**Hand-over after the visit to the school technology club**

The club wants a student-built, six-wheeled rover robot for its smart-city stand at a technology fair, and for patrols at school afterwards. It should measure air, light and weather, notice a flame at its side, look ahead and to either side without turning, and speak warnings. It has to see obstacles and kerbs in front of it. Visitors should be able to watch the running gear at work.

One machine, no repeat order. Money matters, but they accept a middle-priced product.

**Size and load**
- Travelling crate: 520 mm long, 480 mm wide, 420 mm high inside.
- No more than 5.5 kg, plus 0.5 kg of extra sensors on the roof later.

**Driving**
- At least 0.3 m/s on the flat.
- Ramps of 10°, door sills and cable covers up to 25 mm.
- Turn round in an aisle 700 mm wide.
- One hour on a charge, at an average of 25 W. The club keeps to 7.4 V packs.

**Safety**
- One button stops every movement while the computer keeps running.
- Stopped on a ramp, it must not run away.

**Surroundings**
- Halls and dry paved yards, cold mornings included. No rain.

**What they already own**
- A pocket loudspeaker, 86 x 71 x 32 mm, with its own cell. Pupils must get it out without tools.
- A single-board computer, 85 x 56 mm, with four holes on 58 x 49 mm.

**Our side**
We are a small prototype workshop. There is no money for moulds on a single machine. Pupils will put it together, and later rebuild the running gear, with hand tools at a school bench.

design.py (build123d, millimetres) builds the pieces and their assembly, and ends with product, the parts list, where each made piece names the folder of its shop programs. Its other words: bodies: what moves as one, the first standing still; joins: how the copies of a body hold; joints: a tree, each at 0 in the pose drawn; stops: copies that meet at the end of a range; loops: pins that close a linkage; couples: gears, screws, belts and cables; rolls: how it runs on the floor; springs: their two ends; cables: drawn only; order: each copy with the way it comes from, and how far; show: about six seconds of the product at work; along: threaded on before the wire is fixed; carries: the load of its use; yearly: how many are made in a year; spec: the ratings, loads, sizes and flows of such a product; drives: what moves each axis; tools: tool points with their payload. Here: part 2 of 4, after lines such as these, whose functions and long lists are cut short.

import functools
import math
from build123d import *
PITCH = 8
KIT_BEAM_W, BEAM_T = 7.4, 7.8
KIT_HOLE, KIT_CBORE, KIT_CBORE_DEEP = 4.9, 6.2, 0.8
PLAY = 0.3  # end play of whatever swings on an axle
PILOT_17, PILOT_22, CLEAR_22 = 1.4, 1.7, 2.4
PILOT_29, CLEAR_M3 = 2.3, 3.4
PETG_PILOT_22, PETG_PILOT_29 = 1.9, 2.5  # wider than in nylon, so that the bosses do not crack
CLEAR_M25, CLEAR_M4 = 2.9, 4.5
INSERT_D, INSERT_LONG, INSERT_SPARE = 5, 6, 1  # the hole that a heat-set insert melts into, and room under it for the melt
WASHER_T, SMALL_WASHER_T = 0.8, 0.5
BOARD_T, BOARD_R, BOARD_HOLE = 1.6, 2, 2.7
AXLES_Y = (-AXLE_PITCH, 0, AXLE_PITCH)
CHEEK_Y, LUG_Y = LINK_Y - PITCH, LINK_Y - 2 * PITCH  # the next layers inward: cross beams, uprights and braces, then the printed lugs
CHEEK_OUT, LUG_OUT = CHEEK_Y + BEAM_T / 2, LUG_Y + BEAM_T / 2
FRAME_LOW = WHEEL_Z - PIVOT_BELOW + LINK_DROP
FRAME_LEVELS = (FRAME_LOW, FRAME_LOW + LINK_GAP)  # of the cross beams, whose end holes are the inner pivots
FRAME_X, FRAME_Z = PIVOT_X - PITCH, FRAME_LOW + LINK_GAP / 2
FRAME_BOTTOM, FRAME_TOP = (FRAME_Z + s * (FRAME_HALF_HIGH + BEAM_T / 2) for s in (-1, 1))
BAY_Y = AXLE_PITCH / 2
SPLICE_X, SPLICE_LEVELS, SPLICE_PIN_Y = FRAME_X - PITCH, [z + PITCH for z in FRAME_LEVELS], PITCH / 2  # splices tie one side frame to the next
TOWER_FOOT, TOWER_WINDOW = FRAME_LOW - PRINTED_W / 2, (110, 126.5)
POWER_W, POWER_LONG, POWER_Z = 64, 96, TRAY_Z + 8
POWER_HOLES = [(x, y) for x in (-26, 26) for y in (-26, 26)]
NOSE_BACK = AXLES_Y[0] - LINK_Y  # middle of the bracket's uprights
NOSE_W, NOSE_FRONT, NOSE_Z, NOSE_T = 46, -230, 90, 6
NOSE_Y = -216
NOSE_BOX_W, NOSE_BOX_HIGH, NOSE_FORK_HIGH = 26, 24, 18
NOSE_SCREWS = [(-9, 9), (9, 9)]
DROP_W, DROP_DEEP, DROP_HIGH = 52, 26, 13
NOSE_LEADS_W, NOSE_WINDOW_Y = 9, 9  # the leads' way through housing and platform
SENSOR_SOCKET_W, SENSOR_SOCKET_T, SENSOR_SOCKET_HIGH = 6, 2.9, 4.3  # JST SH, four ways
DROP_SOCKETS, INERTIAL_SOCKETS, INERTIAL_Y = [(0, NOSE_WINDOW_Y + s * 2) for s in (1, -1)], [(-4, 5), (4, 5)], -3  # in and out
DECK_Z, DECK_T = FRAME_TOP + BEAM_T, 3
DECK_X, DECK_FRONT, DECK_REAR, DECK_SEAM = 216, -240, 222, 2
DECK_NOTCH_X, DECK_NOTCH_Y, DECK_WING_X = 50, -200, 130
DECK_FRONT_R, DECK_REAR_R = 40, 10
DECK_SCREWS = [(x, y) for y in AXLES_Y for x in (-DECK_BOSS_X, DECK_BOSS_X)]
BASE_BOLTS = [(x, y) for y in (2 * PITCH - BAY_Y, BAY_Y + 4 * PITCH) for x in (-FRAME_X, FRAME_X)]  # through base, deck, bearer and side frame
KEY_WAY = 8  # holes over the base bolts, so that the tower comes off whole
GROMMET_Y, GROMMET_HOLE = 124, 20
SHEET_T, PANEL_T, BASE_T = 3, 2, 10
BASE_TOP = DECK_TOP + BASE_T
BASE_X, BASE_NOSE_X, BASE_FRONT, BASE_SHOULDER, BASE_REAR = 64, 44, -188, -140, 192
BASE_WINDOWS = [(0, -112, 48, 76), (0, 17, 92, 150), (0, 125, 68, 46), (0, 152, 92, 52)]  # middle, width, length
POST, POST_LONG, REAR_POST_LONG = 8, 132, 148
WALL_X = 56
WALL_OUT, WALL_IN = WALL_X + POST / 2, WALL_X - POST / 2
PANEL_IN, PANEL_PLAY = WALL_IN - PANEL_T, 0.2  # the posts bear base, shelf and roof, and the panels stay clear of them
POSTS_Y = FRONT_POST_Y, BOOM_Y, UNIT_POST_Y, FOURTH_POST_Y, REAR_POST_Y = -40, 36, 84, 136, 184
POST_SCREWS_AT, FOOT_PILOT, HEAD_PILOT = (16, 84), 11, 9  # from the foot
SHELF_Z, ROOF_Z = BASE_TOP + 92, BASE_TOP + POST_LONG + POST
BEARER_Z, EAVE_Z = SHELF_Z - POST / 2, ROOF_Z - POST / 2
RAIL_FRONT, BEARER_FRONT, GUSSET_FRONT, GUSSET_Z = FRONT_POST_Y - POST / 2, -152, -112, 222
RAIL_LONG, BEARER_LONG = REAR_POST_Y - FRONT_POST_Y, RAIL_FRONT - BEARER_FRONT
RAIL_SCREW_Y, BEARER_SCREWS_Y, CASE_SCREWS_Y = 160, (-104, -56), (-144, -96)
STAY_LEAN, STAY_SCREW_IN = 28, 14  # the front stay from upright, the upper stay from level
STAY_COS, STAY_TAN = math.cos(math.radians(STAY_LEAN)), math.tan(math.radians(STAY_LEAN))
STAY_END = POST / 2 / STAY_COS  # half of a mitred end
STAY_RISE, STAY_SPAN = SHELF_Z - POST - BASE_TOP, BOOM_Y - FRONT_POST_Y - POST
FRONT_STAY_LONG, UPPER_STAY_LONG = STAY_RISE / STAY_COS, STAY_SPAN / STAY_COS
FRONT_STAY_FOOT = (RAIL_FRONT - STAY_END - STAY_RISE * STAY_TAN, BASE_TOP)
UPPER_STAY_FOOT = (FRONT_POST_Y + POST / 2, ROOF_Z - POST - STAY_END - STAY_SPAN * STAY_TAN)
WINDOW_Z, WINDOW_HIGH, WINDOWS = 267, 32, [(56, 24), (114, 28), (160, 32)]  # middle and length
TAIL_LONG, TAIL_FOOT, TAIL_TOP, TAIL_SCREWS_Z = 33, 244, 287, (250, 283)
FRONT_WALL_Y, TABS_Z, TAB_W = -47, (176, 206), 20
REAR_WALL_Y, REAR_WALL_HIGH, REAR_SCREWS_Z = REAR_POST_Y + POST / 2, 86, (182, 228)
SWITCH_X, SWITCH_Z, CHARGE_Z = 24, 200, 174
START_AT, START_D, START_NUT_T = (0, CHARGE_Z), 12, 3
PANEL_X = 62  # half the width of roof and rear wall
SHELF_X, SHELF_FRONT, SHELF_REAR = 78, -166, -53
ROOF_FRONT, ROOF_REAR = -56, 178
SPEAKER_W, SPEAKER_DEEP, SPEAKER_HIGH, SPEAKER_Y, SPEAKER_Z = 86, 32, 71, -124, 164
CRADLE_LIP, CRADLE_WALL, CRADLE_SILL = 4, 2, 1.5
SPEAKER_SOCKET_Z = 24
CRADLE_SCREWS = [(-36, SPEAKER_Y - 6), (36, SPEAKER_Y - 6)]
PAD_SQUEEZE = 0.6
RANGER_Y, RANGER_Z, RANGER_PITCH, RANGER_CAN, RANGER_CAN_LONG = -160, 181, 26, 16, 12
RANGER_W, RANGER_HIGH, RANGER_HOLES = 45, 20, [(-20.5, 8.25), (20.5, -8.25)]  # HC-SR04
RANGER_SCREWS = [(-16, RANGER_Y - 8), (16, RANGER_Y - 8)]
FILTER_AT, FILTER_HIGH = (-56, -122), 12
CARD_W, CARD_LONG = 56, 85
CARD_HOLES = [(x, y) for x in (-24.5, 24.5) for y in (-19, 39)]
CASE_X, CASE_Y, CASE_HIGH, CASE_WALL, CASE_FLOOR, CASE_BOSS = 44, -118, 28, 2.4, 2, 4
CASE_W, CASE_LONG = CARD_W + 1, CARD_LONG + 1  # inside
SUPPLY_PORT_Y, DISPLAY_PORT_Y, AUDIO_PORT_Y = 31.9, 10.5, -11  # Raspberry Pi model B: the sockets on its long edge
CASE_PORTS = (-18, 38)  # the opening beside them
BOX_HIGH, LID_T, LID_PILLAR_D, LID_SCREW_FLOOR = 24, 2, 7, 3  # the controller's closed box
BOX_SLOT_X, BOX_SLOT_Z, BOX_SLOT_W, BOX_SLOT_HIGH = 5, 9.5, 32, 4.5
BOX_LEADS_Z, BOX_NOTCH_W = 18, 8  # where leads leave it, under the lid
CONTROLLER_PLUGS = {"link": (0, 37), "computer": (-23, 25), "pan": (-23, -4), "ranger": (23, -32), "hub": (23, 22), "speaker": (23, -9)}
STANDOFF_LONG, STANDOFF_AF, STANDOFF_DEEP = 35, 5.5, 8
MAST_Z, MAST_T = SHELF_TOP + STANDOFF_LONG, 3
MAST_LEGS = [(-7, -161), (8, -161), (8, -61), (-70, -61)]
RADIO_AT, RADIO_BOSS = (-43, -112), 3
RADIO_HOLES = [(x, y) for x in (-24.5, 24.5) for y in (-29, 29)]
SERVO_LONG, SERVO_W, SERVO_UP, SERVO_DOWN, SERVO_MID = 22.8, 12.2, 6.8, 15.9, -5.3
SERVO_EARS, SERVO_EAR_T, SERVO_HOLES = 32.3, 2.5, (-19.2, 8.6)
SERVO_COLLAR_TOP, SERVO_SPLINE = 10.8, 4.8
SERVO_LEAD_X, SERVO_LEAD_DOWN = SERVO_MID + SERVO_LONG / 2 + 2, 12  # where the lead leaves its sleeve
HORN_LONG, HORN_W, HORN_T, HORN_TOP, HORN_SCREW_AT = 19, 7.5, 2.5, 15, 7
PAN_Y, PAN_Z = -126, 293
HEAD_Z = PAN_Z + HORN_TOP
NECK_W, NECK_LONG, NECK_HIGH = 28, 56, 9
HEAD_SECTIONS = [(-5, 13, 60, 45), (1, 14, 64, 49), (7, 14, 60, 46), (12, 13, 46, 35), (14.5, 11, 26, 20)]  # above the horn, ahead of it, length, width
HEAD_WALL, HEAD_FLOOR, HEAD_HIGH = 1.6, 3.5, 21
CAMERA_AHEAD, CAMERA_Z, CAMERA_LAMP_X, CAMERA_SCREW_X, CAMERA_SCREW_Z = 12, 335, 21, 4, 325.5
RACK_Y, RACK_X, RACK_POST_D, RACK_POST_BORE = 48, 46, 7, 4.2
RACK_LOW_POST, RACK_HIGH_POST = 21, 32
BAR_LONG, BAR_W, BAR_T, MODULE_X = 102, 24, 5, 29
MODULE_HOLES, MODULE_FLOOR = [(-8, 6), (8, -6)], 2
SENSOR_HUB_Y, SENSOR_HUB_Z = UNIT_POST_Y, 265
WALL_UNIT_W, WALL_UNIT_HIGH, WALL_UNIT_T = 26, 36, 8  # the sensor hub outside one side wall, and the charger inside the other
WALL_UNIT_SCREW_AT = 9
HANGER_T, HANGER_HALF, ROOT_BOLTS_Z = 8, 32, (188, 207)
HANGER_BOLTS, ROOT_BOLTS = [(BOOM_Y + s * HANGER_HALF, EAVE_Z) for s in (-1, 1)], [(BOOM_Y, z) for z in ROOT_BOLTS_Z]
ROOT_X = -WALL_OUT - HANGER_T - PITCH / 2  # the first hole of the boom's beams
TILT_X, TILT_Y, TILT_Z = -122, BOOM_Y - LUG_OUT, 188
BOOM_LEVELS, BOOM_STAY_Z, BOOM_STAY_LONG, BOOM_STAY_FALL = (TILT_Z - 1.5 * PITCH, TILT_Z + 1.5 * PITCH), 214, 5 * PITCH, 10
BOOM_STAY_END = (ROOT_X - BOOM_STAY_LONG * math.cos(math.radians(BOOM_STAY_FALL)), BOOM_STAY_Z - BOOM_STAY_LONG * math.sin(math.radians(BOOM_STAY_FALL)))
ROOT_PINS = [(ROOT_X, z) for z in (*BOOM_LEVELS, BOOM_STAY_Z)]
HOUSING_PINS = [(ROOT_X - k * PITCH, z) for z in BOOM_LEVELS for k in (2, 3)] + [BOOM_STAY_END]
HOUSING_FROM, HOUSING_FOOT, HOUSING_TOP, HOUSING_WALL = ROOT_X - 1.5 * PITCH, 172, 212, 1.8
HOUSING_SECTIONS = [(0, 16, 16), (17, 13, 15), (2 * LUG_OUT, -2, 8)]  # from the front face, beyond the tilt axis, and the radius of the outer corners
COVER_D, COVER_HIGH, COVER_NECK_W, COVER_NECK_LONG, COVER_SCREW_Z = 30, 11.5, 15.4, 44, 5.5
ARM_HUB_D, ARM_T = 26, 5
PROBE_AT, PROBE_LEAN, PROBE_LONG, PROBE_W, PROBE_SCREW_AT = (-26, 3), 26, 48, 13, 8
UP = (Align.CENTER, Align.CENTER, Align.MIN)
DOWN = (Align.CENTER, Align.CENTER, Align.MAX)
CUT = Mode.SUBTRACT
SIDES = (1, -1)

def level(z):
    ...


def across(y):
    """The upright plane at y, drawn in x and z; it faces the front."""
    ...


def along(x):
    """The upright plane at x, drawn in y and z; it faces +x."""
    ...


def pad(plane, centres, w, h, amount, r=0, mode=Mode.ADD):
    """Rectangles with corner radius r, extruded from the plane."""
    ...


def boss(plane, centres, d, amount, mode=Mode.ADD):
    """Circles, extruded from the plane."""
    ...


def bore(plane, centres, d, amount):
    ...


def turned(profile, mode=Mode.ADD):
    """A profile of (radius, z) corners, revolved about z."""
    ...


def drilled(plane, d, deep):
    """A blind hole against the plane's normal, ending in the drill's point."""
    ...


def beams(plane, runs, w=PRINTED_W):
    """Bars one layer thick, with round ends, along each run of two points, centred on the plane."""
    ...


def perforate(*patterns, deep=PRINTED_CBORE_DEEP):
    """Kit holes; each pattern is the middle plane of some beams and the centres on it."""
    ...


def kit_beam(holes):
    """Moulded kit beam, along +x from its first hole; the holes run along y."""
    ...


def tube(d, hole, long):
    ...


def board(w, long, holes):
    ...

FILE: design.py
def make_power_board():
    return board(POWER_W, POWER_LONG, POWER_HOLES)


def make_controller_board():
    return board(CARD_W, CARD_LONG, CARD_HOLES)


NOSE_PINS = [(s * FRAME_X, z) for s in SIDES for z in FRAME_LEVELS]


def make_nose_bracket():
    """Two uprights, pinned to the front cross beams and splices, with a sill and a platform. In the rover's coordinates."""
    back = NOSE_BACK + BEAM_T / 2
    with BuildPart() as nose:
        beams(across(NOSE_BACK), [((-FRAME_X, FRAME_LOW), (FRAME_X, FRAME_LOW))])
        pad(across(back), [(s * FRAME_X, (TOWER_FOOT + FRAME_TOP) / 2) for s in SIDES], BEAM_T, FRAME_TOP - TOWER_FOOT, BEAM_T)
        pad(level(NOSE_Z), [(0, (NOSE_FRONT + NOSE_BACK) / 2)], NOSE_W, NOSE_BACK - NOSE_FRONT, NOSE_T, 3)
        perforate((across(NOSE_BACK), NOSE_PINS), *[(along(s * FRAME_X), [(NOSE_BACK, z) for z in SPLICE_LEVELS]) for s in SIDES])
        bore(level(NOSE_Z), [(x, NOSE_Y + y) for x, y in NOSE_SCREWS], CLEAR_M3, NOSE_T)
        pad(level(NOSE_Z), [(0, NOSE_Y + NOSE_WINDOW_Y)], NOSE_LEADS_W, 9, NOSE_T, 1, CUT)  # the drop sensor's sockets
    return nose.part


def make_nose_housing():
    """Covers the inertial unit; the fork on top holds the obstacle sensor."""
    with BuildPart() as housing:
        pad(Plane.XY, [(0, 0)], NOSE_BOX_W, NOSE_BOX_W, NOSE_BOX_HIGH, 2)
        chamfer(housing.edges().group_by(Axis.Z)[-1], 1)
        pad(Plane.XY, [(0, 0)], NOSE_BOX_W - 4, NOSE_BOX_W - 4, NOSE_BOX_HIGH - 2, 1, CUT)
        boss(Plane.XY, NOSE_SCREWS, 7, NOSE_BOX_HIGH - 1)
        bore(Plane.XY, NOSE_SCREWS, PILOT_29, 9)
        pad(level(NOSE_BOX_HIGH), [(0, 3)], 22, 14, NOSE_FORK_HIGH, 2)
        pad(level(NOSE_BOX_HIGH), [(0, -2)], 9, 10, NOSE_FORK_HIGH, mode=CUT)
        bore(across(3), [(0, NOSE_BOX_HIGH + 4)], PILOT_22, -7)
        pad(across(NOSE_BOX_W / 2), [(0, 0)], NOSE_LEADS_W, 36, 3, 3, CUT)  # open below, so that it goes over the plugged leads
    return housing.part


def make_inertial_unit():
    with BuildPart() as unit:
        Box(18, 14, BOARD_T, align=UP)
        pad(level(BOARD_T), [(0, -2)], 5, 4, 1)
        pad(level(BOARD_T), INERTIAL_SOCKETS, SENSOR_SOCKET_W, SENSOR_SOCKET_T, SENSOR_SOCKET_HIGH)
    return unit.part


def make_obstacle_sensor():
    """Time-of-flight ranger; its back is y = 0."""
    with BuildPart() as sensor:
        pad(across(0), [(0, NOSE_FORK_HIGH / 2)], 8.6, NOSE_FORK_HIGH - 0.6, 6, 1)
        bore(across(0), [(0, 4)], CLEAR_22, 6)
        bore(across(-MODULE_FLOOR), [(0, 4)], 5, 6)
        bore(across(-6), [(0, 10), (0, 14)], 2.5, -0.6)
    return sensor.part


def make_drop_sensor():
    """Hangs under the nose and looks down for kerbs and stairs."""
    with BuildPart() as sensor:
        pad(Plane.XY, [(0, 0)], DROP_W, DROP_DEEP, -DROP_HIGH, 4)
        chamfer(sensor.edges().group_by(Axis.Z)[0], 1)
        pad(Plane.XY, DROP_SOCKETS, SENSOR_SOCKET_W, SENSOR_SOCKET_T, SENSOR_SOCKET_HIGH)
        bore(Plane.XY, NOSE_SCREWS, CLEAR_M3, -DROP_HIGH)
        bore(level(-DROP_HIGH), [(x, -5) for x in range(-20, 21, 10)], 5, 1)
    return sensor.part


# ---------------------------------------------------------------- deck


def deck_panel(corners, rounds, axle_y):
    """A panel from the corners of its left half, with the holes that fall within it."""
    outline = corners + [(-x, y) for x, y in reversed(corners)]
    with BuildPart() as panel:
        with BuildSketch() as sheet:
            Polygon(*outline, align=None)
            for (x, y), r in zip(corners, rounds):
                fillet(sheet.vertices().filter_by(lambda v: math.dist((abs(v.X), v.Y), (x, y)) < 0.01), r)
            with Locations(*[p for p in DECK_SCREWS + BASE_BOLTS if abs(p[1] - axle_y) < BAY_Y]):
                Circle(CLEAR_M4 / 2, mode=CUT)
            if abs(GROMMET_Y - axle_y) < BAY_Y:
                with Locations((0, GROMMET_Y)):
                    Circle(GROMMET_HOLE / 2, mode=CUT)
        extrude(amount=DECK_T)
    return panel.part


def make_front_deck():
    corners = [(DECK_NOTCH_X, DECK_NOTCH_Y), (DECK_WING_X, DECK_FRONT), (DECK_X, DECK_FRONT), (DECK_X, -BAY_Y - DECK_SEAM / 2)]
    return deck_panel(corners, (DECK_FRONT_R, 2 * DECK_FRONT_R, DECK_FRONT_R, 4), AXLES_Y[0])


def make_middle_deck():
    return deck_panel([(DECK_X, DECK_SEAM / 2 - BAY_Y), (DECK_X, BAY_Y - DECK_SEAM / 2)], (4, 4), AXLES_Y[1])


def make_rear_deck():
    return deck_panel([(DECK_X, BAY_Y + DECK_SEAM / 2), (DECK_X, DECK_REAR)], (4, DECK_REAR_R), AXLES_Y[2])


def make_grommet():
    with BuildPart() as grommet:
        boss(level(-2), [(0, 0)], GROMMET_HOLE + 3, 2)
        boss(level(DECK_T), [(0, 0)], GROMMET_HOLE + 3, 2)
        boss(Plane.XY, [(0, 0)], GROMMET_HOLE, DECK_T)
        Hole(7.5)
    return grommet.part


# ---------------------------------------------------------------- tower

FOOT_SCREWS = [(s * WALL_X, y) for s in SIDES for y in POSTS_Y]
BASE_COUNTERSINKS, COUNTERSINK_D = FOOT_SCREWS + CRADLE_SCREWS + RANGER_SCREWS, 6.4
CASE_SCREWS = [(s * WALL_X, y) for s in SIDES for y in CASE_SCREWS_Y]
ROOF_SCREWS = [(s * WALL_X, y) for s in SIDES for y in POSTS_Y[:-1]]
REAR_SCREWS = [(s * WALL_X, z) for s in SIDES for z in REAR_SCREWS_Z]
RACK_BOLTS = [(s * RACK_X, RACK_Y) for s in SIDES]
EXTRA_SENSOR_HOLES = [(x, y) for x in (-24, 24) for y in (-24, 24)]  # in front of the rack
SHELF_KEY_WAYS, ROOF_KEY_WAYS = BASE_BOLTS[:2], BASE_BOLTS[2:]
SENSOR_HUB_SCREWS = [(SENSOR_HUB_Y, SENSOR_HUB_Z + s * WALL_UNIT_SCREW_AT) for s in SIDES]

# Each bar is drawn along +z. These are the holes in it, from its first end
BOOM_POST_BOLTS_AT, UNIT_SCREWS_AT = ([z - BASE_TOP for _, z in centres] for centres in (ROOT_BOLTS, SENSOR_HUB_SCREWS))
REAR_SCREWS_AT, TAIL_SCREWS_AT = ([z - BASE_TOP for z in heights] for heights in (REAR_SCREWS_Z, TAIL_SCREWS_Z))
RAIL_SCREWS_AT, RAIL_BOLTS_AT, ROOF_SCREWS_AT = ([y - RAIL_FRONT for y in ys] for ys in ([RAIL_SCREW_Y], [y for y, _ in HANGER_BOLTS], POSTS_Y[:-1]))
BEARER_SCREWS_AT, CASE_SCREWS_AT = ([y - BEARER_FRONT for y in ys] for ys in (BEARER_SCREWS_Y, CASE_SCREWS_Y))
FRONT_STAY_SCREWS_AT, UPPER_STAY_SCREWS_AT = ((STAY_SCREW_IN, long - STAY_SCREW_IN) for long in (FRONT_STAY_LONG, UPPER_STAY_LONG))


def bar_place(y, z, lean=0):
    """A bar whose first end is there, leaning rearward from upright, in a wall about x = 0."""
    return Pos(0, y, z) * Rot(-lean, 0, 0)


PLAIN_POSTS = [bar_place(y, BASE_TOP) for y in (FRONT_POST_Y, FOURTH_POST_Y)]
BOOM_POST, UNIT_POST, REAR_POST = (bar_place(y, BASE_TOP) for y in (BOOM_Y, UNIT_POST_Y, REAR_POST_Y))
RAIL, BEARER = bar_place(RAIL_FRONT, EAVE_Z, 90), bar_place(BEARER_FRONT, BEARER_Z, 90)
FRONT_STAY, UPPER_STAY = bar_place(*FRONT_STAY_FOOT, STAY_LEAN), bar_place(*UPPER_STAY_FOOT, 90 - STAY_LEAN)
PANEL_SCREWS = [tuple((bar * Pos(0, 0, at)).position)[1:] for bar, holes in (
    *[(post, POST_SCREWS_AT) for post in (*PLAIN_POSTS, UNIT_POST, REAR_POST)], (BOOM_POST, POST_SCREWS_AT[1:]), (RAIL, RAIL_SCREWS_AT),
    (BEARER, BEARER_SCREWS_AT), (FRONT_STAY, FRONT_STAY_SCREWS_AT), (UPPER_STAY, UPPER_STAY_SCREWS_AT)) for at in holes]
WALL_BOLTS = HANGER_BOLTS + ROOT_BOLTS


def make_base_plate():
    half = [(BASE_NOSE_X, BASE_FRONT), (BASE_NOSE_X, BASE_SHOULDER), (BASE_X, BASE_SHOULDER), (BASE_X, BASE_REAR)]
    with BuildPart() as base:
        with BuildSketch() as sheet:
            Polygon(*half, *[(-x, y) for x, y in reversed(half)], align=None)
            fillet(sheet.vertices(), 1)
        extrude(amount=BASE_T)
        bore(Plane.XY, BASE_BOLTS, CLEAR_M4, BASE_T)
        for x, y, w, long in BASE_WINDOWS:
            pad(Plane.XY, [(x, y)], w, long, BASE_T, 8, CUT)
        with Locations(*[Pos(x, y) * Rot(180, 0, 0) for x, y in BASE_COUNTERSINKS]):
            CounterSinkHole(CLEAR_M3 / 2, COUNTERSINK_D / 2, counter_sink_angle=90)
    return base.part


def square_bar(long, screws_at, mitre=0):
    """A length of square bar with parallel ends, and the pilot holes for the side panel's screws."""
    half, skew = POST / 2, POST / 2 * math.tan(math.radians(mitre))
    with BuildSketch(Plane.YZ) as side:
        Polygon((-half, -skew), (half, skew), (half, long + skew), (-half, long - skew), align=None)
    extrude(side.sketch, amount=half, both=True)
    through_x(screws_at, PILOT_22)


def through_x(heights, d):
    bore(along(-POST / 2), [(0, z) for z in heights], d, POST)


def through_y(heights, d):
    bore(across(POST / 2), [(0, z) for z in heights], d, POST)


def post(screws_at):
    """Between the base and the eave rail, with a screw in each end."""
    square_bar(POST_LONG, screws_at)
    drilled(Plane((0, 0, 0), z_dir=(0, 0, -1)), PILOT_29, FOOT_PILOT)
    drilled(level(POST_LONG), PILOT_29, HEAD_PILOT)


def make_post():
    with BuildPart() as bar:
        post(POST_SCREWS_AT)
    return bar.part


def make_boom_post():
    with BuildPart() as bar:
        post(POST_SCREWS_AT[1:])
        through_x(BOOM_POST_BOLTS_AT, CLEAR_M3)
    return bar.part


def make_unit_post():
    """Bears the sensor hub on the right, and the charger on the left."""
    with BuildPart() as bar:
        post([*POST_SCREWS_AT, *UNIT_SCREWS_AT])
    return bar.part


def make_rear_post():
    with BuildPart() as bar:
        square_bar(REAR_POST_LONG, POST_SCREWS_AT)
        drilled(Plane((0, 0, 0), z_dir=(0, 0, -1)), PILOT_29, FOOT_PILOT)
        through_y(REAR_SCREWS_AT, PILOT_29)
        through_y(TAIL_SCREWS_AT, PILOT_22)
    return bar.part


def make_eave_rail():
    with BuildPart() as bar:
        square_bar(RAIL_LONG, RAIL_SCREWS_AT)
        through_x(RAIL_BOLTS_AT, CLEAR_M3)
        through_y(ROOF_SCREWS_AT, CLEAR_M3)
    return bar.part


def make_shelf_bearer():
    with BuildPart() as bar:
        square_bar(BEARER_LONG, BEARER_SCREWS_AT)
        through_y(CASE_SCREWS_AT, PILOT_29)
    return bar.part


def make_front_stay():
    with BuildPart() as bar:
        square_bar(FRONT_STAY_LONG, FRONT_STAY_SCREWS_AT, STAY_LEAN)
    return bar.part


def make_upper_stay():
    with BuildPart() as bar:
        square_bar(UPPER_STAY_LONG, UPPER_STAY_SCREWS_AT, -STAY_LEAN)
    return bar.part


def make_side_panel():
    """Flat, the same on both sides; x and y are the rover's y and z."""
    low, shelf, top, rear = BASE_TOP + PANEL_PLAY, SHELF_Z - PANEL_PLAY, ROOF_Z - PANEL_PLAY, REAR_WALL_Y - PANEL_PLAY
    toe = FRONT_STAY_FOOT[0] - STAY_END + 1
    (y, z), sill, head = UPPER_STAY_FOOT, WINDOW_Z - WINDOW_HIGH / 2, WINDOW_Z + WINDOW_HIGH / 2
    front, back, above, below = y + POST / 2, y + STAY_SPAN - POST / 2, z + STAY_END + 1, z - STAY_END - 1
    with BuildPart() as panel:
        with BuildSketch() as sheet:
            Polygon((toe, low), (rear, low), (rear, top), (RAIL_FRONT, top), (RAIL_FRONT, shelf), (GUSSET_FRONT, shelf), (GUSSET_FRONT, SHELF_Z - POST),
                    (toe + (GUSSET_Z - low) * STAY_TAN, GUSSET_Z), align=None)
            Polygon((front, above + (front - y) * STAY_TAN), (y + (head - above) / STAY_TAN, head), (front, head), align=None, mode=CUT)  # over and under the upper stay
            Polygon((y + (sill - below) / STAY_TAN, sill), (back, sill), (back, below + (back - y) * STAY_TAN), align=None, mode=CUT)
            fillet(sheet.vertices(), 2)
        extrude(amount=PANEL_T)
        for middle, long in WINDOWS:
            pad(Plane.XY, [(middle, WINDOW_Z)], long, WINDOW_HIGH, PANEL_T, 4, CUT)
        pad(Plane.XY, [(FRONT_WALL_Y, z) for z in TABS_Z], SHEET_T + 2 * PLAY, TAB_W + 2 * PLAY, PANEL_T, 0.5, CUT)
        bore(Plane.XY, PANEL_SCREWS + SENSOR_HUB_SCREWS, CLEAR_22, PANEL_T)
        bore(Plane.XY, WALL_BOLTS, CLEAR_M3, PANEL_T)
    return panel.part


def make_tail_bracket():
    """Behind a rear post, whose face is y = 0. Heights are from the floor."""
    screws, arm = [(0, z) for z in TAIL_SCREWS_Z], TAIL_TOP - POST
    with BuildPart() as bracket:
        with BuildSketch(Plane.YZ) as frame:
            Polygon((0, TAIL_FOOT), (6, TAIL_FOOT), (TAIL_LONG, arm), (TAIL_LONG, TAIL_TOP), (0, TAIL_TOP), align=None)
            Polygon((3, TAIL_FOOT + 10), (TAIL_LONG - 11, arm), (3, arm), align=None, mode=CUT)
            fillet(frame.vertices().filter_by(lambda v: v.X > 0), 2)
        extrude(amount=POST / 2, both=True)
        bore(across(0), screws, CLEAR_22, -MODULE_FLOOR)
        bore(across(MODULE_FLOOR), screws, 5, -TAIL_LONG)
    return bracket.part


def make_front_wall():
    """Flat, with y up from the floor. Its tabs stand in the side panels."""
    with BuildPart() as wall:
        pad(Plane.XY, [(0, (BASE_TOP + SHELF_Z) / 2)], 2 * (PANEL_IN - PANEL_PLAY), SHELF_Z - BASE_TOP - 2 * PANEL_PLAY, SHEET_T)
        pad(Plane.XY, [(0, z) for z in TABS_Z], 2 * WALL_IN, TAB_W, SHEET_T)
    return wall.part


def make_rear_wall():
    """Flat, with y up from the floor; holds the main switch, the stop and start buttons and the charge socket."""
    with BuildPart() as wall:
        pad(Plane.XY, [(0, BASE_TOP + 0.5 + REAR_WALL_HIGH / 2)], 2 * PANEL_X, REAR_WALL_HIGH, SHEET_T, 3)
        bore(Plane.XY, REAR_SCREWS, CLEAR_M3, SHEET_T)
        pad(Plane.XY, [(-SWITCH_X, SWITCH_Z)], 19.2, 12.9, SHEET_T, mode=CUT)
        bore(Plane.XY, [(SWITCH_X, SWITCH_Z)], 16.2, SHEET_T)
        bore(Plane.XY, [(-SWITCH_X, CHARGE_Z)], 8.3, SHEET_T)
        bore(Plane.XY, [START_AT], START_D + 0.2, SHEET_T)
    return wall.part


def make_shelf():
    with BuildPart() as shelf:
        pad(Plane.XY, [(0, (SHELF_FRONT + SHELF_REAR) / 2)], 2 * SHELF_X, SHELF_REAR - SHELF_FRONT, SHEET_T, 3)
        bore(Plane.XY, CASE_SCREWS + MAST_LEGS, CLEAR_M3, SHEET_T)
        bore(Plane.XY, SHELF_KEY_WAYS, KEY_WAY, SHEET_T)
    return shelf.part


def make_roof():
    with BuildPart() as roof:
        pad(Plane.XY, [(0, (ROOF_FRONT + ROOF_REAR) / 2)], 2 * PANEL_X, ROOF_REAR - ROOF_FRONT, SHEET_T, 3)
        bore(Plane.XY, ROOF_SCREWS, CLEAR_M3, SHEET_T)
        bore(Plane.XY, RACK_BOLTS, CLEAR_M4, SHEET_T)
        bore(Plane.XY, ROOF_KEY_WAYS, KEY_WAY, SHEET_T)
        bore(Plane.XY, EXTRA_SENSOR_HOLES, CLEAR_M3, SHEET_T)
        pad(Plane.XY, [(0, RACK_Y + 28)], 56, 14, SHEET_T, 6, CUT)  # leads of the rack
        pad(Plane.XY, [(0, y) for y in (132, 146, 160)], 72, 6, SHEET_T, 2.5, CUT)  # vents
    return roof.part


def make_speaker_cradle():
    """Two feet, a back with one cheek and a low lip. The loudspeaker slides out to the left, over a sill under its round corner."""
    seat, w, deep = SPEAKER_Z - BASE_TOP, SPEAKER_W + 2 * PLAY, SPEAKER_DEEP + 2 * PLAY
    with BuildPart() as cradle:
        pad(Plane.XY, [(s * (w / 2 + CRADLE_WALL - 10), -3) for s in SIDES], 20, deep + 2 * CRADLE_WALL - 6, seat, 2)
        pad(level(seat - 3), [(0, 0)], w + 2 * CRADLE_WALL, deep + 2 * CRADLE_WALL, 3 + CRADLE_LIP, 2)
        pad(level(seat), [(0, (deep + CRADLE_WALL) / 2)], w - 16, CRADLE_WALL, 50)
        pad(level(seat), [(0, deep / 2 - 5)], w + 2 * CRADLE_WALL, 10 + 2 * CRADLE_WALL, 20, 2)
        pad(level(seat), [(0, 0)], w, deep, SPEAKER_HIGH, 1, CUT)
        pad(level(seat), [(w / 2, 0)], 4 * CRADLE_WALL, deep, SPEAKER_HIGH, mode=CUT)
        pad(level(seat), [(w / 2 - 2, 0)], 4, deep, CRADLE_SILL)
        pad(level(seat - 3), [(0, -deep / 2)], w - 36, 16, 3 + CRADLE_LIP, mode=CUT)
        bore(Plane.XY, [(x, y - SPEAKER_Y) for x, y in CRADLE_SCREWS], PILOT_29, 7)
    return cradle.part


def make_loudspeaker():
    with BuildPart() as speaker:
        pad(across(SPEAKER_DEEP / 2), [(0, SPEAKER_HIGH / 2)], SPEAKER_W, SPEAKER_HIGH, SPEAKER_DEEP, 9)
        fillet(speaker.faces().filter_by(Axis.Y).edges(), 4)
        with BuildSketch(across(-SPEAKER_DEEP / 2)):  # seam round the grille
            with Locations((0, SPEAKER_HIGH / 2)):
                RectangleRounded(SPEAKER_W - 9, SPEAKER_HIGH - 9, 5)
                RectangleRounded(SPEAKER_W - 10.4, SPEAKER_HIGH - 10.4, 4.3, mode=CUT)
        extrude(amount=-0.6, mode=CUT)
        bore(level(SPEAKER_HIGH), [(x, -8) for x in range(-24, 25, 12)], 6, -0.4)  # buttons
        bore(along(-SPEAKER_W / 2), [(0, SPEAKER_SOCKET_Z)], 3.6, 6)  # audio socket
        pad(along(SPEAKER_W / 2), [(0, SPEAKER_SOCKET_Z)], 3, 7.5, -5, 1, CUT)  # charging socket
    return speaker.part


def make_speaker_pad():
    """Foam under the shelf, which presses the loudspeaker into its cradle. It is 18 thick when free, and drawn squeezed"""
    with BuildPart() as foam:
        pad(Plane.XY, [(0, 0)], 40, 14, SHELF_Z - SPEAKER_Z - SPEAKER_HIGH + PAD_SQUEEZE, 2)
    return foam.part


def make_audio_filter():
    with BuildPart() as box:
        pad(Plane.XY, [(0, 0)], 16, 26, FILTER_HIGH, 3)
        fillet(box.edges().group_by(Axis.Z)[-1], 1.5)
    return box.part


def make_ranger_holder():
    """A face plate on two legs. The ranger's board lies on y = 0."""
    high = RANGER_Z - BASE_TOP
    with BuildPart() as holder:
        pad(across(0), [(0, high)], RANGER_W + 5, RANGER_HIGH + 5, 5, 3)
        pad(across(0), [(s * 20, high / 2) for s in SIDES], 7, high, 5)
        pad(Plane.XY, [(0, -6.5)], 47, 13, 7, 1)
        bore(across(0), [(s * RANGER_PITCH / 2, high) for s in SIDES], RANGER_CAN + 0.4, 5)
        pad(across(0), [(0, high)], 16, RANGER_HIGH, 5, 1, CUT)  # room for the crystal and the plug's solder tails
        bore(across(0), [(x, high + z) for x, z in RANGER_HOLES], PILOT_17, 5)
        bore(Plane.XY, [(x, y - RANGER_Y) for x, y in RANGER_SCREWS], PETG_PILOT_29, 7)
    return holder.part


def make_ranger():
    with BuildPart() as ranger:
        pad(across(0), [(0, 0)], RANGER_W, RANGER_HIGH, -BOARD_T, 0.5)
        pad(across(BOARD_T), [(0, -13)], 11, 14, -2.5)  # plug
        pad(across(0), [(0, 7.5)], 10, 3.6, 3.5, 1.5)  # crystal
        boss(across(0), [(2.54 * (k - 1.5), -8.5) for k in range(4)], 1.4, 1.5)  # the plug's solder tails
        bore(across(0), [(s * x, z) for x, z in RANGER_HOLES for s in SIDES], 2, -BOARD_T)
    return ranger.part


def make_transducer():
    """The ranger's sender and its receiver."""
    with BuildPart() as can:
        Cylinder(RANGER_CAN / 2, RANGER_CAN_LONG, align=UP)
        chamfer(can.edges().group_by(Axis.Z)[-1], 0.5)
        bore(level(RANGER_CAN_LONG), [(0, 0)], RANGER_CAN - 4, -RANGER_CAN_LONG / 2)
    return can.part


def card_case(side, high, pilot):
    """An open box with four bosses for a board, screwed through the shelf into the bearer on that side."""
    floor = CASE_FLOOR + CASE_BOSS
    pad(Plane.XY, [(0, 0)], CASE_W + 2 * CASE_WALL, CASE_LONG + 2 * CASE_WALL, high, 3)
    pad(level(CASE_FLOOR), [(0, 0)], CASE_W, CASE_LONG, high, 1.5, CUT)
    boss(Plane.XY, CARD_HOLES, 5.5, floor)
    bore(Plane.XY, CARD_HOLES, pilot, floor)
    bore(Plane.XY, [(side * (WALL_X - CASE_X), y - CASE_Y) for y in CASE_SCREWS_Y], CLEAR_M3, CASE_FLOOR)

def make_board_case():
    """The computer's. Its openings for sockets, leads and memory card run out at the top, so that the board drops straight in."""
    w, long, floor = CASE_W, CASE_LONG, CASE_FLOOR + CASE_BOSS
    with BuildPart() as case:
        card_case(-1, CASE_HIGH, PETG_PILOT_22)
        pad(level(floor), [(0, -long / 2)], w - 3, 8, CASE_HIGH, mode=CUT)
        pad(level(floor + 4), [(0, long / 2)], 36, 8, CASE_HIGH, mode=CUT)  # leads
        pad(level(CASE_FLOOR), [(0, long / 2)], 16, 8, CASE_HIGH, mode=CUT)  # memory card
        pad(level(floor - 1.5), [(-w / 2 - CASE_WALL, sum(CASE_PORTS) / 2)], 2 * CASE_WALL, CASE_PORTS[1] - CASE_PORTS[0], CASE_HIGH, mode=CUT)  # sockets and plugs at the side
        pad(along(-w), [(y, floor + 12) for y in range(-30, 15, 7)], 2.5, 12, 2 * w, 1, CUT)  # vents
    return case.part


def make_controller_box():
    """Low and closed, with an air slot in front. The leads lie in notches under the lid."""
    notches = [(math.copysign(CASE_W / 2, x), y) for x, y in (CONTROLLER_PLUGS[plug] for plug in ("pan", "ranger", "speaker"))]
    with BuildPart() as box:
        card_case(1, BOX_HIGH - LID_T, PILOT_22)
        pad(across(-CASE_LONG / 2), [(BOX_SLOT_X, BOX_SLOT_Z)], BOX_SLOT_W, BOX_SLOT_HIGH, CASE_WALL, 1.5, CUT)
        pad(level(BOX_LEADS_Z - 3), notches, 4 * CASE_WALL, BOX_NOTCH_W, BOX_HIGH, mode=CUT)
        pad(level(BOX_LEADS_Z - 3), [(0, CASE_LONG / 2)], 38, 4 * CASE_WALL, BOX_HIGH, mode=CUT)
    return box.part


def make_controller_lid():
    """Drawn where it lies on the box. Its four pillars hold the board down."""
    board_top = CASE_FLOOR + CASE_BOSS + BOARD_T
    with BuildPart() as lid:
        pad(level(BOX_HIGH), [(0, 0)], CASE_W + 2 * CASE_WALL, CASE_LONG + 2 * CASE_WALL, -LID_T, 3)
        chamfer(lid.edges().group_by(Axis.Z)[-1], 0.6)
        boss(level(board_top), CARD_HOLES, LID_PILLAR_D, BOX_HIGH - LID_T - board_top)
        bore(level(board_top), CARD_HOLES, CLEAR_22, LID_SCREW_FLOOR)
        bore(level(board_top + LID_SCREW_FLOOR), CARD_HOLES, 4.8, BOX_HIGH)
        pad(level(BOX_HIGH), [(0, CASE_LONG / 2)], 14, 22, -LID_T, 3, CUT)  # the thick lead from the power board
    return lid.part


def make_computer():
    """Single-board computer in the Raspberry Pi model B outline, network and USB sockets toward -y."""
    front, edge = -CARD_LONG / 2 - 2, -CARD_W / 2
    with BuildPart() as card:
        pad(Plane.XY, [(0, 0)], CARD_W, CARD_LONG, BOARD_T, 3)
        bore(Plane.XY, CARD_HOLES, BOARD_HOLE, BOARD_T)
        pad(level(BOARD_T), [(-17.5, front + 10.5)], 16, 21, 13.5)  # network
        pad(across(front), [(-17.5, 7.5)], 12, 9, -14, mode=CUT)
        pad(level(BOARD_T), [(x, front + 8.5) for x in (1, 19)], 14.5, 17, 16)  # USB
        pad(across(front), [(x, z) for x in (1, 19) for z in (5.5, 14)], 12.5, 5.2, -10, mode=CUT)
        pad(level(BOARD_T), [(24.5, 10)], 5, 51, 8.5)  # header
        pad(level(BOARD_T), [(0, 14)], 15, 15, 3)  # processor under its sink
        pad(level(BOARD_T + 3), [(x, 14) for x in range(-6, 7, 3)], 1, 15, 6)
        pad(along(edge - 1.2), [(SUPPLY_PORT_Y, BOARD_T + 1.3)], 7.5, 2.6, 5.6)
        pad(along(edge - 1.5), [(DISPLAY_PORT_Y, BOARD_T + 3.2)], 15, 6.4, 11.5)
        pad(along(edge - 1.5), [(DISPLAY_PORT_Y, BOARD_T + 3.6)], 14, 4.4, 7, mode=CUT)
        pad(along(edge), [(AUDIO_PORT_Y, BOARD_T + 3)], 7, 6, 12.5)
        boss(along(edge), [(AUDIO_PORT_Y, BOARD_T + 3)], 5.8, -2.5)
        bore(along(edge - 2.5), [(AUDIO_PORT_Y, BOARD_T + 3)], 3.6, 12)
        pad(Plane.XY, [(0, CARD_LONG / 2 - 5)], 11, 15, -1.4)  # memory card
    return card.part


def servo_seat(plane, deep):
    """Pilot holes for a micro servo whose ears lie on the plane, and a window open toward +y, through which it slides in with its lead on."""
    pad(plane, [(SERVO_MID, SERVO_W / 2)], SERVO_LONG + 0.5, 2 * SERVO_W + 0.5, -deep, mode=CUT)
    bore(plane, [(x, 0) for x in SERVO_HOLES], PILOT_22, -8)


PAN_PLANE = Plane(origin=(0, PAN_Y, PAN_Z), x_dir=(0, -1, 0), z_dir=(0, 0, 1))
TILT_PLANE = Plane(origin=(TILT_X, TILT_Y, TILT_Z), x_dir=(-1, 0, 0), z_dir=(0, -1, 0))
RADIO_SCREWS = [(RADIO_AT[0] + x, RADIO_AT[1] + y) for x, y in RADIO_HOLES]


def make_mast():
    """The upper shelf, which stands on four standoffs, with a rounded neck round the pan servo. In the rover's coordinates."""
    xs, ys = zip(*MAST_LEGS)
    top = MAST_Z + MAST_T
    with BuildPart() as mast:
        pad(level(MAST_Z), [((min(xs) + max(xs)) / 2, (min(ys) + max(ys)) / 2)], max(xs) - min(xs) + 8, max(ys) - min(ys) + 8, MAST_T, 3)
        pad(level(MAST_Z), [(0, PAN_Y)], NECK_W, NECK_LONG, PAN_Z + NECK_HIGH - MAST_Z, NECK_W / 2 - 2)
        fillet(mast.edges().group_by(Axis.Z)[-1], 3)
        pad(PAN_PLANE, [(SERVO_MID, 0)], SERVO_EARS + 2, SERVO_W + 2, NECK_HIGH, 1.5, CUT)
        servo_seat(PAN_PLANE, PAN_Z - MAST_Z)
        pad(PAN_PLANE, [(SERVO_MID, SERVO_W)], SERVO_EARS + 0.7, SERVO_W, NECK_HIGH, mode=CUT)  # the ears' way in
        boss(level(top), RADIO_SCREWS, 5.5, RADIO_BOSS)
        bore(level(MAST_Z), RADIO_SCREWS, PILOT_22, MAST_T + RADIO_BOSS)
        pad(level(MAST_Z), [RADIO_AT], 38, 66, MAST_T, 4, CUT)  # air and leads for the computer
        bore(level(MAST_Z), MAST_LEGS, CLEAR_M3, MAST_T)
        bore(level(MAST_Z), SHELF_KEY_WAYS[:1], KEY_WAY, MAST_T)
    return mast.part


def make_standoff():
    with BuildPart() as standoff:
        with BuildSketch():
            RegularPolygon(STANDOFF_AF / 2, 6, major_radius=False, rotation=30)
        extrude(amount=STANDOFF_LONG)
        bore(Plane.XY, [(0, 0)], 3, STANDOFF_DEEP)  # M3
        bore(level(STANDOFF_LONG), [(0, 0)], 3, -STANDOFF_DEEP)
    return standoff.part


def make_radio_board():
    with BuildPart() as card:
        pad(Plane.XY, [(0, 0)], CARD_W, 65, BOARD_T, 3)
        bore(Plane.XY, RADIO_HOLES, BOARD_HOLE, BOARD_T)
        pad(level(BOARD_T), [(s * 24.5, 0) for s in SIDES], 5, 51, 8.5)  # headers
        pad(level(BOARD_T), [(0, -27)], 42, 8, 8)
        pad(level(BOARD_T), [(0, 4)], 24, 26, 3.5)  # radio under its can
    return card.part


def make_servo_case():
    """The ears' underside is z = 0 and the output's axis is z."""
    with BuildPart() as case:
        pad(level(-SERVO_DOWN), [(SERVO_MID, 0)], SERVO_LONG, SERVO_W, SERVO_UP + SERVO_DOWN, 0.6)
        pad(Plane.XY, [(SERVO_MID, 0)], SERVO_EARS, SERVO_W, SERVO_EAR_T, 1)
        pad(along(SERVO_LEAD_X), [(0, -SERVO_LEAD_DOWN)], 4.4, 2, -3)  # the lead's sleeve
        boss(level(SERVO_UP), [(0, 0)], 11.6, SERVO_COLLAR_TOP - SERVO_UP)
        boss(level(SERVO_UP), [(-6.6, 0)], 5.6, SERVO_COLLAR_TOP - SERVO_UP)
        bore(Plane.XY, [(x, 0) for x in SERVO_HOLES], CLEAR_22, SERVO_EAR_T)
        bore(level(SERVO_COLLAR_TOP), [(0, 0)], SERVO_SPLINE + 0.2, -3)
    return case.part


HORN_SCREWS = [(0, s * HORN_SCREW_AT) for s in SIDES]


def horn_seat(deep):
    """In a piece that lies on the horn at z = 0: a pocket that keys it, and its sunk screws."""
    pad(Plane.XY, [(0, 0)], HORN_W + 0.3, HORN_LONG + 0.3, -deep, 3, CUT)
    bore(Plane.XY, HORN_SCREWS, CLEAR_22, HEAD_FLOOR)
    bore(level(HEAD_FLOOR), HORN_SCREWS, 4.6, HEAD_HIGH)


def make_servo_horn():
    """The output spline with its two-arm horn."""
    with BuildPart() as horn:
        boss(level(SERVO_COLLAR_TOP - 2.9), [(0, 0)], SERVO_SPLINE, 4)
        boss(level(SERVO_COLLAR_TOP + 0.2), [(0, 0)], 7, 2)
        pad(level(HORN_TOP), [(0, 0)], HORN_W, HORN_LONG, -HORN_T, 3)
        bore(level(HORN_TOP), HORN_SCREWS, 2, -HORN_T)
    return horn.part


def head_dome(less=0):
    """The head's skin, or the hollow that leaves a wall of that much."""
    rim, crown = HEAD_SECTIONS[0][0], HEAD_SECTIONS[-1][0]
    with BuildPart() as dome:
        for z, ahead, long, w in HEAD_SECTIONS:
            with BuildSketch(level(z - less * (z - rim) / (crown - rim))):
                with Locations((ahead, 0)):
                    Ellipse(long / 2 - less, w / 2 - less)
        loft()
    return dome.part


def make_pan_head():
    """A rounded shell, open below, drawn as the servo sees it: +x is the front. A pillar inside sits on the horn, and a lug on top bears the camera."""
    skin, inside, crown = head_dome(), head_dome(HEAD_WALL), HEAD_SECTIONS[-1][0]
    with BuildPart() as hollow:
        add(inside)
        pad(level(-2), [(0, 0)], HORN_W + 4, HORN_LONG + 4, HEAD_HIGH, 5, CUT)
    with BuildPart() as head:
        add(skin)
        add(hollow.part, mode=CUT)
        pad(level(crown - 1), [(CAMERA_AHEAD - 3.5, 0)], 7, 2 * CAMERA_SCREW_X + 7, HEAD_HIGH - crown + 1, 1)
        horn_seat(2)
        bore(along(CAMERA_AHEAD), [(s * CAMERA_SCREW_X, CAMERA_SCREW_Z - HEAD_Z) for s in SIDES], PILOT_22, -7)
    return head.part


def make_camera():
    """Night camera with an infrared lamp on each side. Its back is y = 0 and the lens's axis is z = 2."""
    lamps, foot = [(s * CAMERA_LAMP_X, -1) for s in SIDES], CAMERA_SCREW_Z - CAMERA_Z
    with BuildPart() as camera:
        pad(across(0), [(0, 0.8)], 14, 26, BOARD_T, 1)
        pad(across(0), [(0, -5)], 2 * CAMERA_LAMP_X, 2.5, BOARD_T)
        pad(across(0), lamps, 20, 14, 5, 1)
        boss(across(0), lamps, 11, 9)
        pad(across(0), [(0, 3)], 14, 19, 6, 1)
        boss(across(0), [(0, 2)], 12, 15)
        bore(across(-15), [(0, 2)], 8, -1.5)
        bore(across(0), [(s * CAMERA_SCREW_X, foot) for s in SIDES], CLEAR_22, BOARD_T)
    return camera.part


def make_sensor_bar():
    pilots = [(at + s * x, y) for at in (-MODULE_X, 0, MODULE_X) for x, y in MODULE_HOLES for s in SIDES]
    with BuildPart() as bar:
        pad(Plane.XY, [(0, 0)], BAR_LONG, BAR_W, BAR_T, 3)
        bore(Plane.XY, [(s * RACK_X, 0) for s in SIDES], CLEAR_M4, BAR_T)
        bore(Plane.XY, pilots, PILOT_22, BAR_T)
    return bar.part


def make_low_post():
    return tube(RACK_POST_D, RACK_POST_BORE, RACK_LOW_POST)


def make_high_post():
    return tube(RACK_POST_D, RACK_POST_BORE, RACK_HIGH_POST)


def module(w, deep, high, window, holes=MODULE_HOLES, switches=0):
    """A small cased unit with two sunk screw holes, a round window, and the sunk switches that set its bus address."""
    with BuildPart() as unit:
        pad(Plane.XY, [(0, 0)], w, deep, high, 2)
        chamfer(unit.edges().group_by(Axis.Z)[-1], 0.6)
        bore(Plane.XY, holes, CLEAR_22, high)
        bore(level(MODULE_FLOOR), holes, 5, high)
        bore(level(high), [(0, 0)], window, -0.8)
        for k in range(switches):
            pad(level(high), [(2.5 * k - 9, -6)], 1.5, 4, -0.8, mode=CUT)
    return unit.part


def make_gas_sensor():
    return module(24, 20, 7, 10, switches=2)


def make_light_sensor():
    return module(24, 20, 4, 5, switches=1)


def make_weather_sensor():
    return module(32, 20, 6, 6)


def make_satellite_receiver():
    return module(28, 20, 11, 12)


WALL_UNIT_HOLES = [(0, z - SENSOR_HUB_Z) for _, z in SENSOR_HUB_SCREWS]


def make_sensor_hub():
    return module(WALL_UNIT_W, WALL_UNIT_HIGH, WALL_UNIT_T, 4, WALL_UNIT_HOLES)


def make_charger():
    return module(WALL_UNIT_W, WALL_UNIT_HIGH, WALL_UNIT_T, 3, WALL_UNIT_HOLES)


def make_boom_hanger():
    """A flat Y that hangs the boom from the eave rail; x and y are the rover's y and z."""
    foot, fork = ROOT_BOLTS
    with BuildPart() as hanger:
        with BuildSketch():
            for end in (foot, *HANGER_BOLTS):
                SlotCenterPoint(((fork[0] + end[0]) / 2, (fork[1] + end[1]) / 2), end, POST - PANEL_PLAY)
        extrude(amount=HANGER_T)
        bore(Plane.XY, WALL_BOLTS, CLEAR_M3, HANGER_T)
    return hanger.part


def make_boom_root():
    """Straddles the hanger's foot and the post, and takes the pins of the boom's beams on both sides. In the rover's coordinates."""
    face, back, (low, high) = ROOT_X - PITCH / 2, -WALL_IN - PLAY, BOOM_LEVELS
    with BuildPart() as root:
        for s in SIDES:
            beams(across(BOOM_Y + s * LUG_Y), [(ROOT_PINS[0], ROOT_PINS[-1])], PITCH)
            pad(across(BOOM_Y + s * LUG_OUT), [((ROOT_X + back) / 2, TILT_Z)], back - ROOT_X, high - low + PITCH, s * 3, 1)  # skirts to the panel
        pad(along(face), ROOT_BOLTS[:1], 2 * LUG_OUT, 12, back - face)
        pad(along(face), ROOT_BOLTS[1:], 2 * (LUG_OUT - BEAM_T), 7.4, PITCH)
        pad(along(face + PITCH), ROOT_BOLTS[:1], POST + 2 * PLAY, 12, 2 * POST, mode=CUT)
        bore(along(face), ROOT_BOLTS, CLEAR_M3, PITCH)
        perforate(*[(across(BOOM_Y + s * LUG_Y), ROOT_PINS) for s in SIDES])
    return root.part


def make_boom_stay():
    return kit_beam(BOOM_STAY_LONG // PITCH + 1)


def housing_skin(less=0):
    """The housing's outside, which rounds off toward the back, or the hollow that leaves a wall of that much."""
    low, high, near = HOUSING_FOOT + less, HOUSING_TOP - less, HOUSING_FROM - less
    with BuildPart() as skin:
        for behind, beyond, r in HOUSING_SECTIONS:
            end = TILT_X - beyond + less
            corners = [(end, low), (near, low), (near, high), (end, high)]
            with BuildSketch(across(TILT_Y + behind + less * (1 - behind / LUG_OUT))) as section:
                Polygon(*corners, align=None)
                for corner, radius in zip(corners, (r, 4, 4, r)):
                    fillet(section.vertices().sort_by_distance(corner)[0], radius - less)
        loft()
    return skin.part


def make_boom_housing():
    """The rounded shell at the boom's end, pinned between its beams. The tilt servo slides in from below. In the rover's coordinates."""
    skin, inside = housing_skin(), housing_skin(HOUSING_WALL)
    with BuildPart() as hollow:
        add(inside)
        for s in SIDES:  # bosses for the pins
            pad(across(BOOM_Y + s * LUG_OUT), [(HOUSING_FROM - PITCH, z) for z in BOOM_LEVELS], 2 * PITCH + 1, PITCH + 1, s * BEAM_T, 4, CUT)
            pad(across(BOOM_Y + s * LUG_OUT), [(BOOM_STAY_END[0], BOOM_STAY_END[1] + 2)], PITCH + 1, PITCH + 5, s * BEAM_T, 4, CUT)
        bore(TILT_PLANE, [(x, 0) for x in SERVO_HOLES], 6, -8)  # and for the servo's screws
    with BuildPart() as housing:
        add(skin)
        add(hollow.part, mode=CUT)
        servo_seat(TILT_PLANE, SERVO_DOWN + 1)
        pad(TILT_PLANE.offset(3 - SERVO_LEAD_DOWN), [(10, 8)], 20, 22, -6, mode=CUT)  # its lead
        pad(level(HOUSING_FOOT), [(HOUSING_FROM - 11, BOOM_Y)], 10, 10, HOUSING_WALL, 2, CUT)  # lets the powder out
        perforate(*[(across(BOOM_Y + s * LUG_Y), HOUSING_PINS) for s in SIDES])
        for s in SIDES:  # run-out for the reamer
            bore(across(BOOM_Y + s * (LUG_OUT - BEAM_T)), HOUSING_PINS, KIT_HOLE + PLAY, s * 2)
    return housing.part


def make_servo_cover():
    """A drum with a neck that lies between the boom's beams, drawn as the tilt servo sees it. The servo's screws hold it on the ears."""
    screws = [(x, 0) for x in SERVO_HOLES]
    with BuildPart() as cover:
        pad(level(PANEL_PLAY), [(-COVER_NECK_LONG / 2, 0)], COVER_NECK_LONG, COVER_NECK_W, COVER_HIGH - 1 - PANEL_PLAY, 6)
        fillet(cover.edges().group_by(Axis.Z)[-1], 3)
        boss(level(PANEL_PLAY), [(0, 0)], COVER_D, COVER_HIGH - PANEL_PLAY)
        fillet(cover.edges().group_by(Axis.Z)[-1], 0.8)
        pad(Plane.XY, [(SERVO_MID, 0)], SERVO_EARS + 2 * PLAY, SERVO_W + 2 * PLAY, SERVO_EAR_T, mode=CUT)
        pad(Plane.XY, [(SERVO_MID, 0)], SERVO_LONG + 2 * PLAY, SERVO_W + 2 * PLAY, SERVO_UP + PLAY, mode=CUT)
        pad(Plane.XY, [(0, 0)], HORN_W + 2 * PLAY, HORN_LONG + 2 * PLAY, COVER_HIGH, 3, CUT)  # it goes on over the horn
        pad(Plane.XY, [(-1.9, 0)], 16.4, SERVO_W + 2 * PLAY, COVER_HIGH, 4, CUT)  # and the servo's collar
        bore(Plane.XY, screws, CLEAR_22, COVER_HIGH)
        bore(level(COVER_SCREW_Z), screws, 5, COVER_HIGH)
    return cover.part


# The probe's place on its arm, which is drawn as the servo sees it: +x outward, +y down
PROBE_PLACE = Pos(-PROBE_AT[0], -PROBE_AT[1], ARM_T) * Rot(0, 0, -PROBE_LEAN)
PROBE_HOLES = [(0, s * PROBE_SCREW_AT) for s in SIDES]


def make_probe_arm():
    seat = Plane(PROBE_PLACE)
    with BuildPart() as arm:
        boss(level(-2), [(0, 0)], ARM_HUB_D, ARM_T + 2)
        chamfer(arm.edges().group_by(Axis.Z)[-1], 1)
        with BuildSketch():
            SlotCenterPoint((-PROBE_AT[0] / 2, -PROBE_AT[1] / 2), (-PROBE_AT[0], -PROBE_AT[1]), 9)
        extrude(amount=ARM_T)
        pad(seat, [(0, 0)], 9, 2 * PROBE_SCREW_AT + 8, -ARM_T, 3)
        horn_seat(2)
        bore(seat, PROBE_HOLES, PILOT_22, -ARM_T)
    return arm.part


def make_probe():
    """Infrared flame sensor: the plug at -y, the diode at +y."""
    with BuildPart() as probe:
        pad(Plane.XY, [(0, 0)], PROBE_W, PROBE_LONG - 4, BOARD_T, 1)
        pad(level(BOARD_T), [(0, 0)], 9, 9, 5)  # trimmer
        pad(level(BOARD_T), [(0, 4 - PROBE_LONG / 2)], 11, 7, 4)
        boss(across(PROBE_LONG / 2 - 8), [(0, BOARD_T + 2)], 5, -9)
        bore(Plane.XY, PROBE_HOLES, CLEAR_22, BOARD_T)
    return probe.part


def make_main_switch():
    with BuildPart() as switch:
        Box(19, 12.7, 11, align=DOWN)
        Box(21, 15, 2, align=UP)
        with BuildSketch(across(0)):
            Polygon((-8, 2), (8, 2), (8, 5), (-8, 2.6), align=None)
        extrude(amount=5, both=True)
        pad(level(-11), [(s * 3.5, 0) for s in SIDES], 0.8, 4.8, -6)
    return switch.part


def make_stop_button():
    """16 mm mushroom button; the panel's front is z = 0."""
    with BuildPart() as button:
        boss(level(13), [(0, 0)], 30, 14)
        fillet(button.edges().group_by(Axis.Z)[-1], 7)
        boss(Plane.XY, [(0, 0)], 13, 13)
        boss(Plane.XY, [(0, 0)], 20, 5)
        boss(Plane.XY, [(0, 0)], 16, -10)
        pad(level(-10), [(0, 0)], 11, 11, -18, 1)
        pad(level(-28), [(0, s * 3.5) for s in SIDES], 2.8, 0.5, -6)
    return button.part


def make_stop_button_nut():
    with BuildPart() as ring:
        Cylinder(10, 4, align=UP)
        with PolarLocations(10, 12):
            Hole(1)
        Hole(8)
    return ring.part


def make_start_button():
    """12 mm push button; the panel's front is z = 0."""
    with BuildPart() as button:
        boss(Plane.XY, [(0, 0)], START_D + 2, 1.5)
        chamfer(button.edges().group_by(Axis.Z)[-1], 0.8)
        boss(Plane.XY, [(0, 0)], 9, 1.8)
        boss(Plane.XY, [(0, 0)], START_D, -12)
        boss(Plane.XY, [(0, 0)], START_D - 2, -18)
        pad(level(-18), [(s * 2.5, 0) for s in SIDES], 0.5, 2.2, -5)
    return button.part


def panel_nut(flats, d, high):
    with BuildPart() as nut:
        with BuildSketch():
            RegularPolygon(flats / 2, 6, major_radius=False)
        extrude(amount=high)
        Hole(d / 2)
    return nut.part


def make_start_button_nut():
    return panel_nut(14, START_D, START_NUT_T)


def make_charge_socket():
    """Barrel socket 5.5 x 2.1; the panel's front is z = 0."""
    with BuildPart() as socket:
        Cylinder(5, 2, align=UP)
        Cylinder(4, 8, align=DOWN)
        Cylinder(3.25, 13, align=DOWN)
        bore(level(2), [(0, 0)], 5.6, -10)
        boss(level(-8), [(0, 0)], 2, 8)
    return socket.part


def make_charge_socket_nut():
    return panel_nut(10, 8, 2)


# ---------------------------------------------------------------- standard fasteners


def hex_socket(z, flats, deep):
    with BuildSketch(level(z)) as socket:
        RegularPolygon(flats / 2, 6, major_radius=False)
    extrude(socket.sketch, amount=-deep, mode=CUT)


def cross_recess(z, span, deep):
    for w, h in ((span, span / 4), (span / 4, span)):
        pad(level(z), [(0, 0)], w, h, -deep, mode=CUT)


@functools.cache
def make_cap_screw(d, long):
    """ISO 4762"""
    head, key = {2: (3.8, 1.5), 2.5: (4.5, 2), 3: (5.5, 2.5), 4: (7, 3)}[d]
    with BuildPart() as screw:
        turned([(0, -long), (0.38 * d, -long), (d / 2, 0.12 * d - long), (d / 2, 0), (head / 2, 0), (head / 2, 0.9 * d), (head / 2 - 0.1 * d, d), (0, d)])
        hex_socket(d, key, 0.55 * d)
    return screw.part


@functools.cache
def make_button_screw(d, long):
    """ISO 7380"""
    head, high, key = {3: (5.7, 1.65, 2), 4: (7.6, 2.2, 2.5)}[d]
    with BuildPart() as screw:
        turned([(0, -long), (0.38 * d, -long), (d / 2, 0.12 * d - long), (d / 2, 0), (head / 2, 0), (head / 2, 0.18 * high), (0.41 * head, 0.64 * high),
                (0.22 * head, high), (0, high)])
        hex_socket(high, key, 0.6 * high)
    return screw.part


@functools.cache
def make_tapping_screw(d, long):
    """Pan-head tapping screw"""
    head, high = {1.7: (3.2, 1.4), 2.2: (4.2, 1.8), 2.9: (5.5, 2.4)}[d]
    tip, point = 0.1 * d, 0.8 * d
    with BuildPart() as screw:
        turned([(0, -long), (tip, -long), (d / 2, point - long), (d / 2, 0), (head / 2, 0), (head / 2, 0.55 * high), (0.33 * head, high), (0, high)])
        cross_recess(high, 0.5 * head, 0.5 * high)
    return screw.part


def make_countersunk_screw(long):
    """3 across"""
    with BuildPart() as screw:
        turned([(0, -long), (0.1, -long), (1.5, 3.6 - long), (1.5, -1.5), (3, 0), (0, 0)])
        cross_recess(0, 3, 1.2)
    return screw.part


@functools.cache
def make_nut(d):
    """ISO 10511, with its nylon ring"""
    flats, high, whole = {3: (5.5, 2.4, 4), 4: (7, 3.2, 5)}[d]
    with BuildPart() as nut:
        with BuildSketch():
            RegularPolygon(flats / 2, 6, major_radius=False)
        extrude(amount=high)
        Cylinder(0.46 * flats, whole, align=UP)
        Hole(d / 2)
    return nut.part


def make_washer():
    return tube(9, 4.3, WASHER_T)


def make_small_washer():
    return tube(7, 3.2, SMALL_WASHER_T)


def make_insert():
    with BuildPart() as insert:
        Cylinder(INSERT_D / 2, INSERT_LONG, align=DOWN)
        Hole(2)
    return insert.part


# ---------------------------------------------------------------- places

TURNED_TO = {"+z": Rot(), "-z": Rot(180, 0, 0), "+x": Rot(0, 90, 0), "-x": Rot(0, -90, 0), "+y": Rot(-90, 0, 0), "-y": Rot(90, 0, 0)}


def spots(plane, centres, flip=False):
    """A place at each centre on the plane, with z along its normal, or against it."""
    return [plane.location * Pos(u, v) * (TURNED_TO["-z"] if flip else Rot()) for u, v in centres]


def within(outers, inners):
    return [outer * inner for outer in outers for inner in inners]


AXLE_NAMES = ("front", "middle", "rear")
LEGS = [(f"{axle_name} {'left' if side > 0 else 'right'}", y, side) for axle_name, y in zip(AXLE_NAMES, AXLES_Y) for side in SIDES]
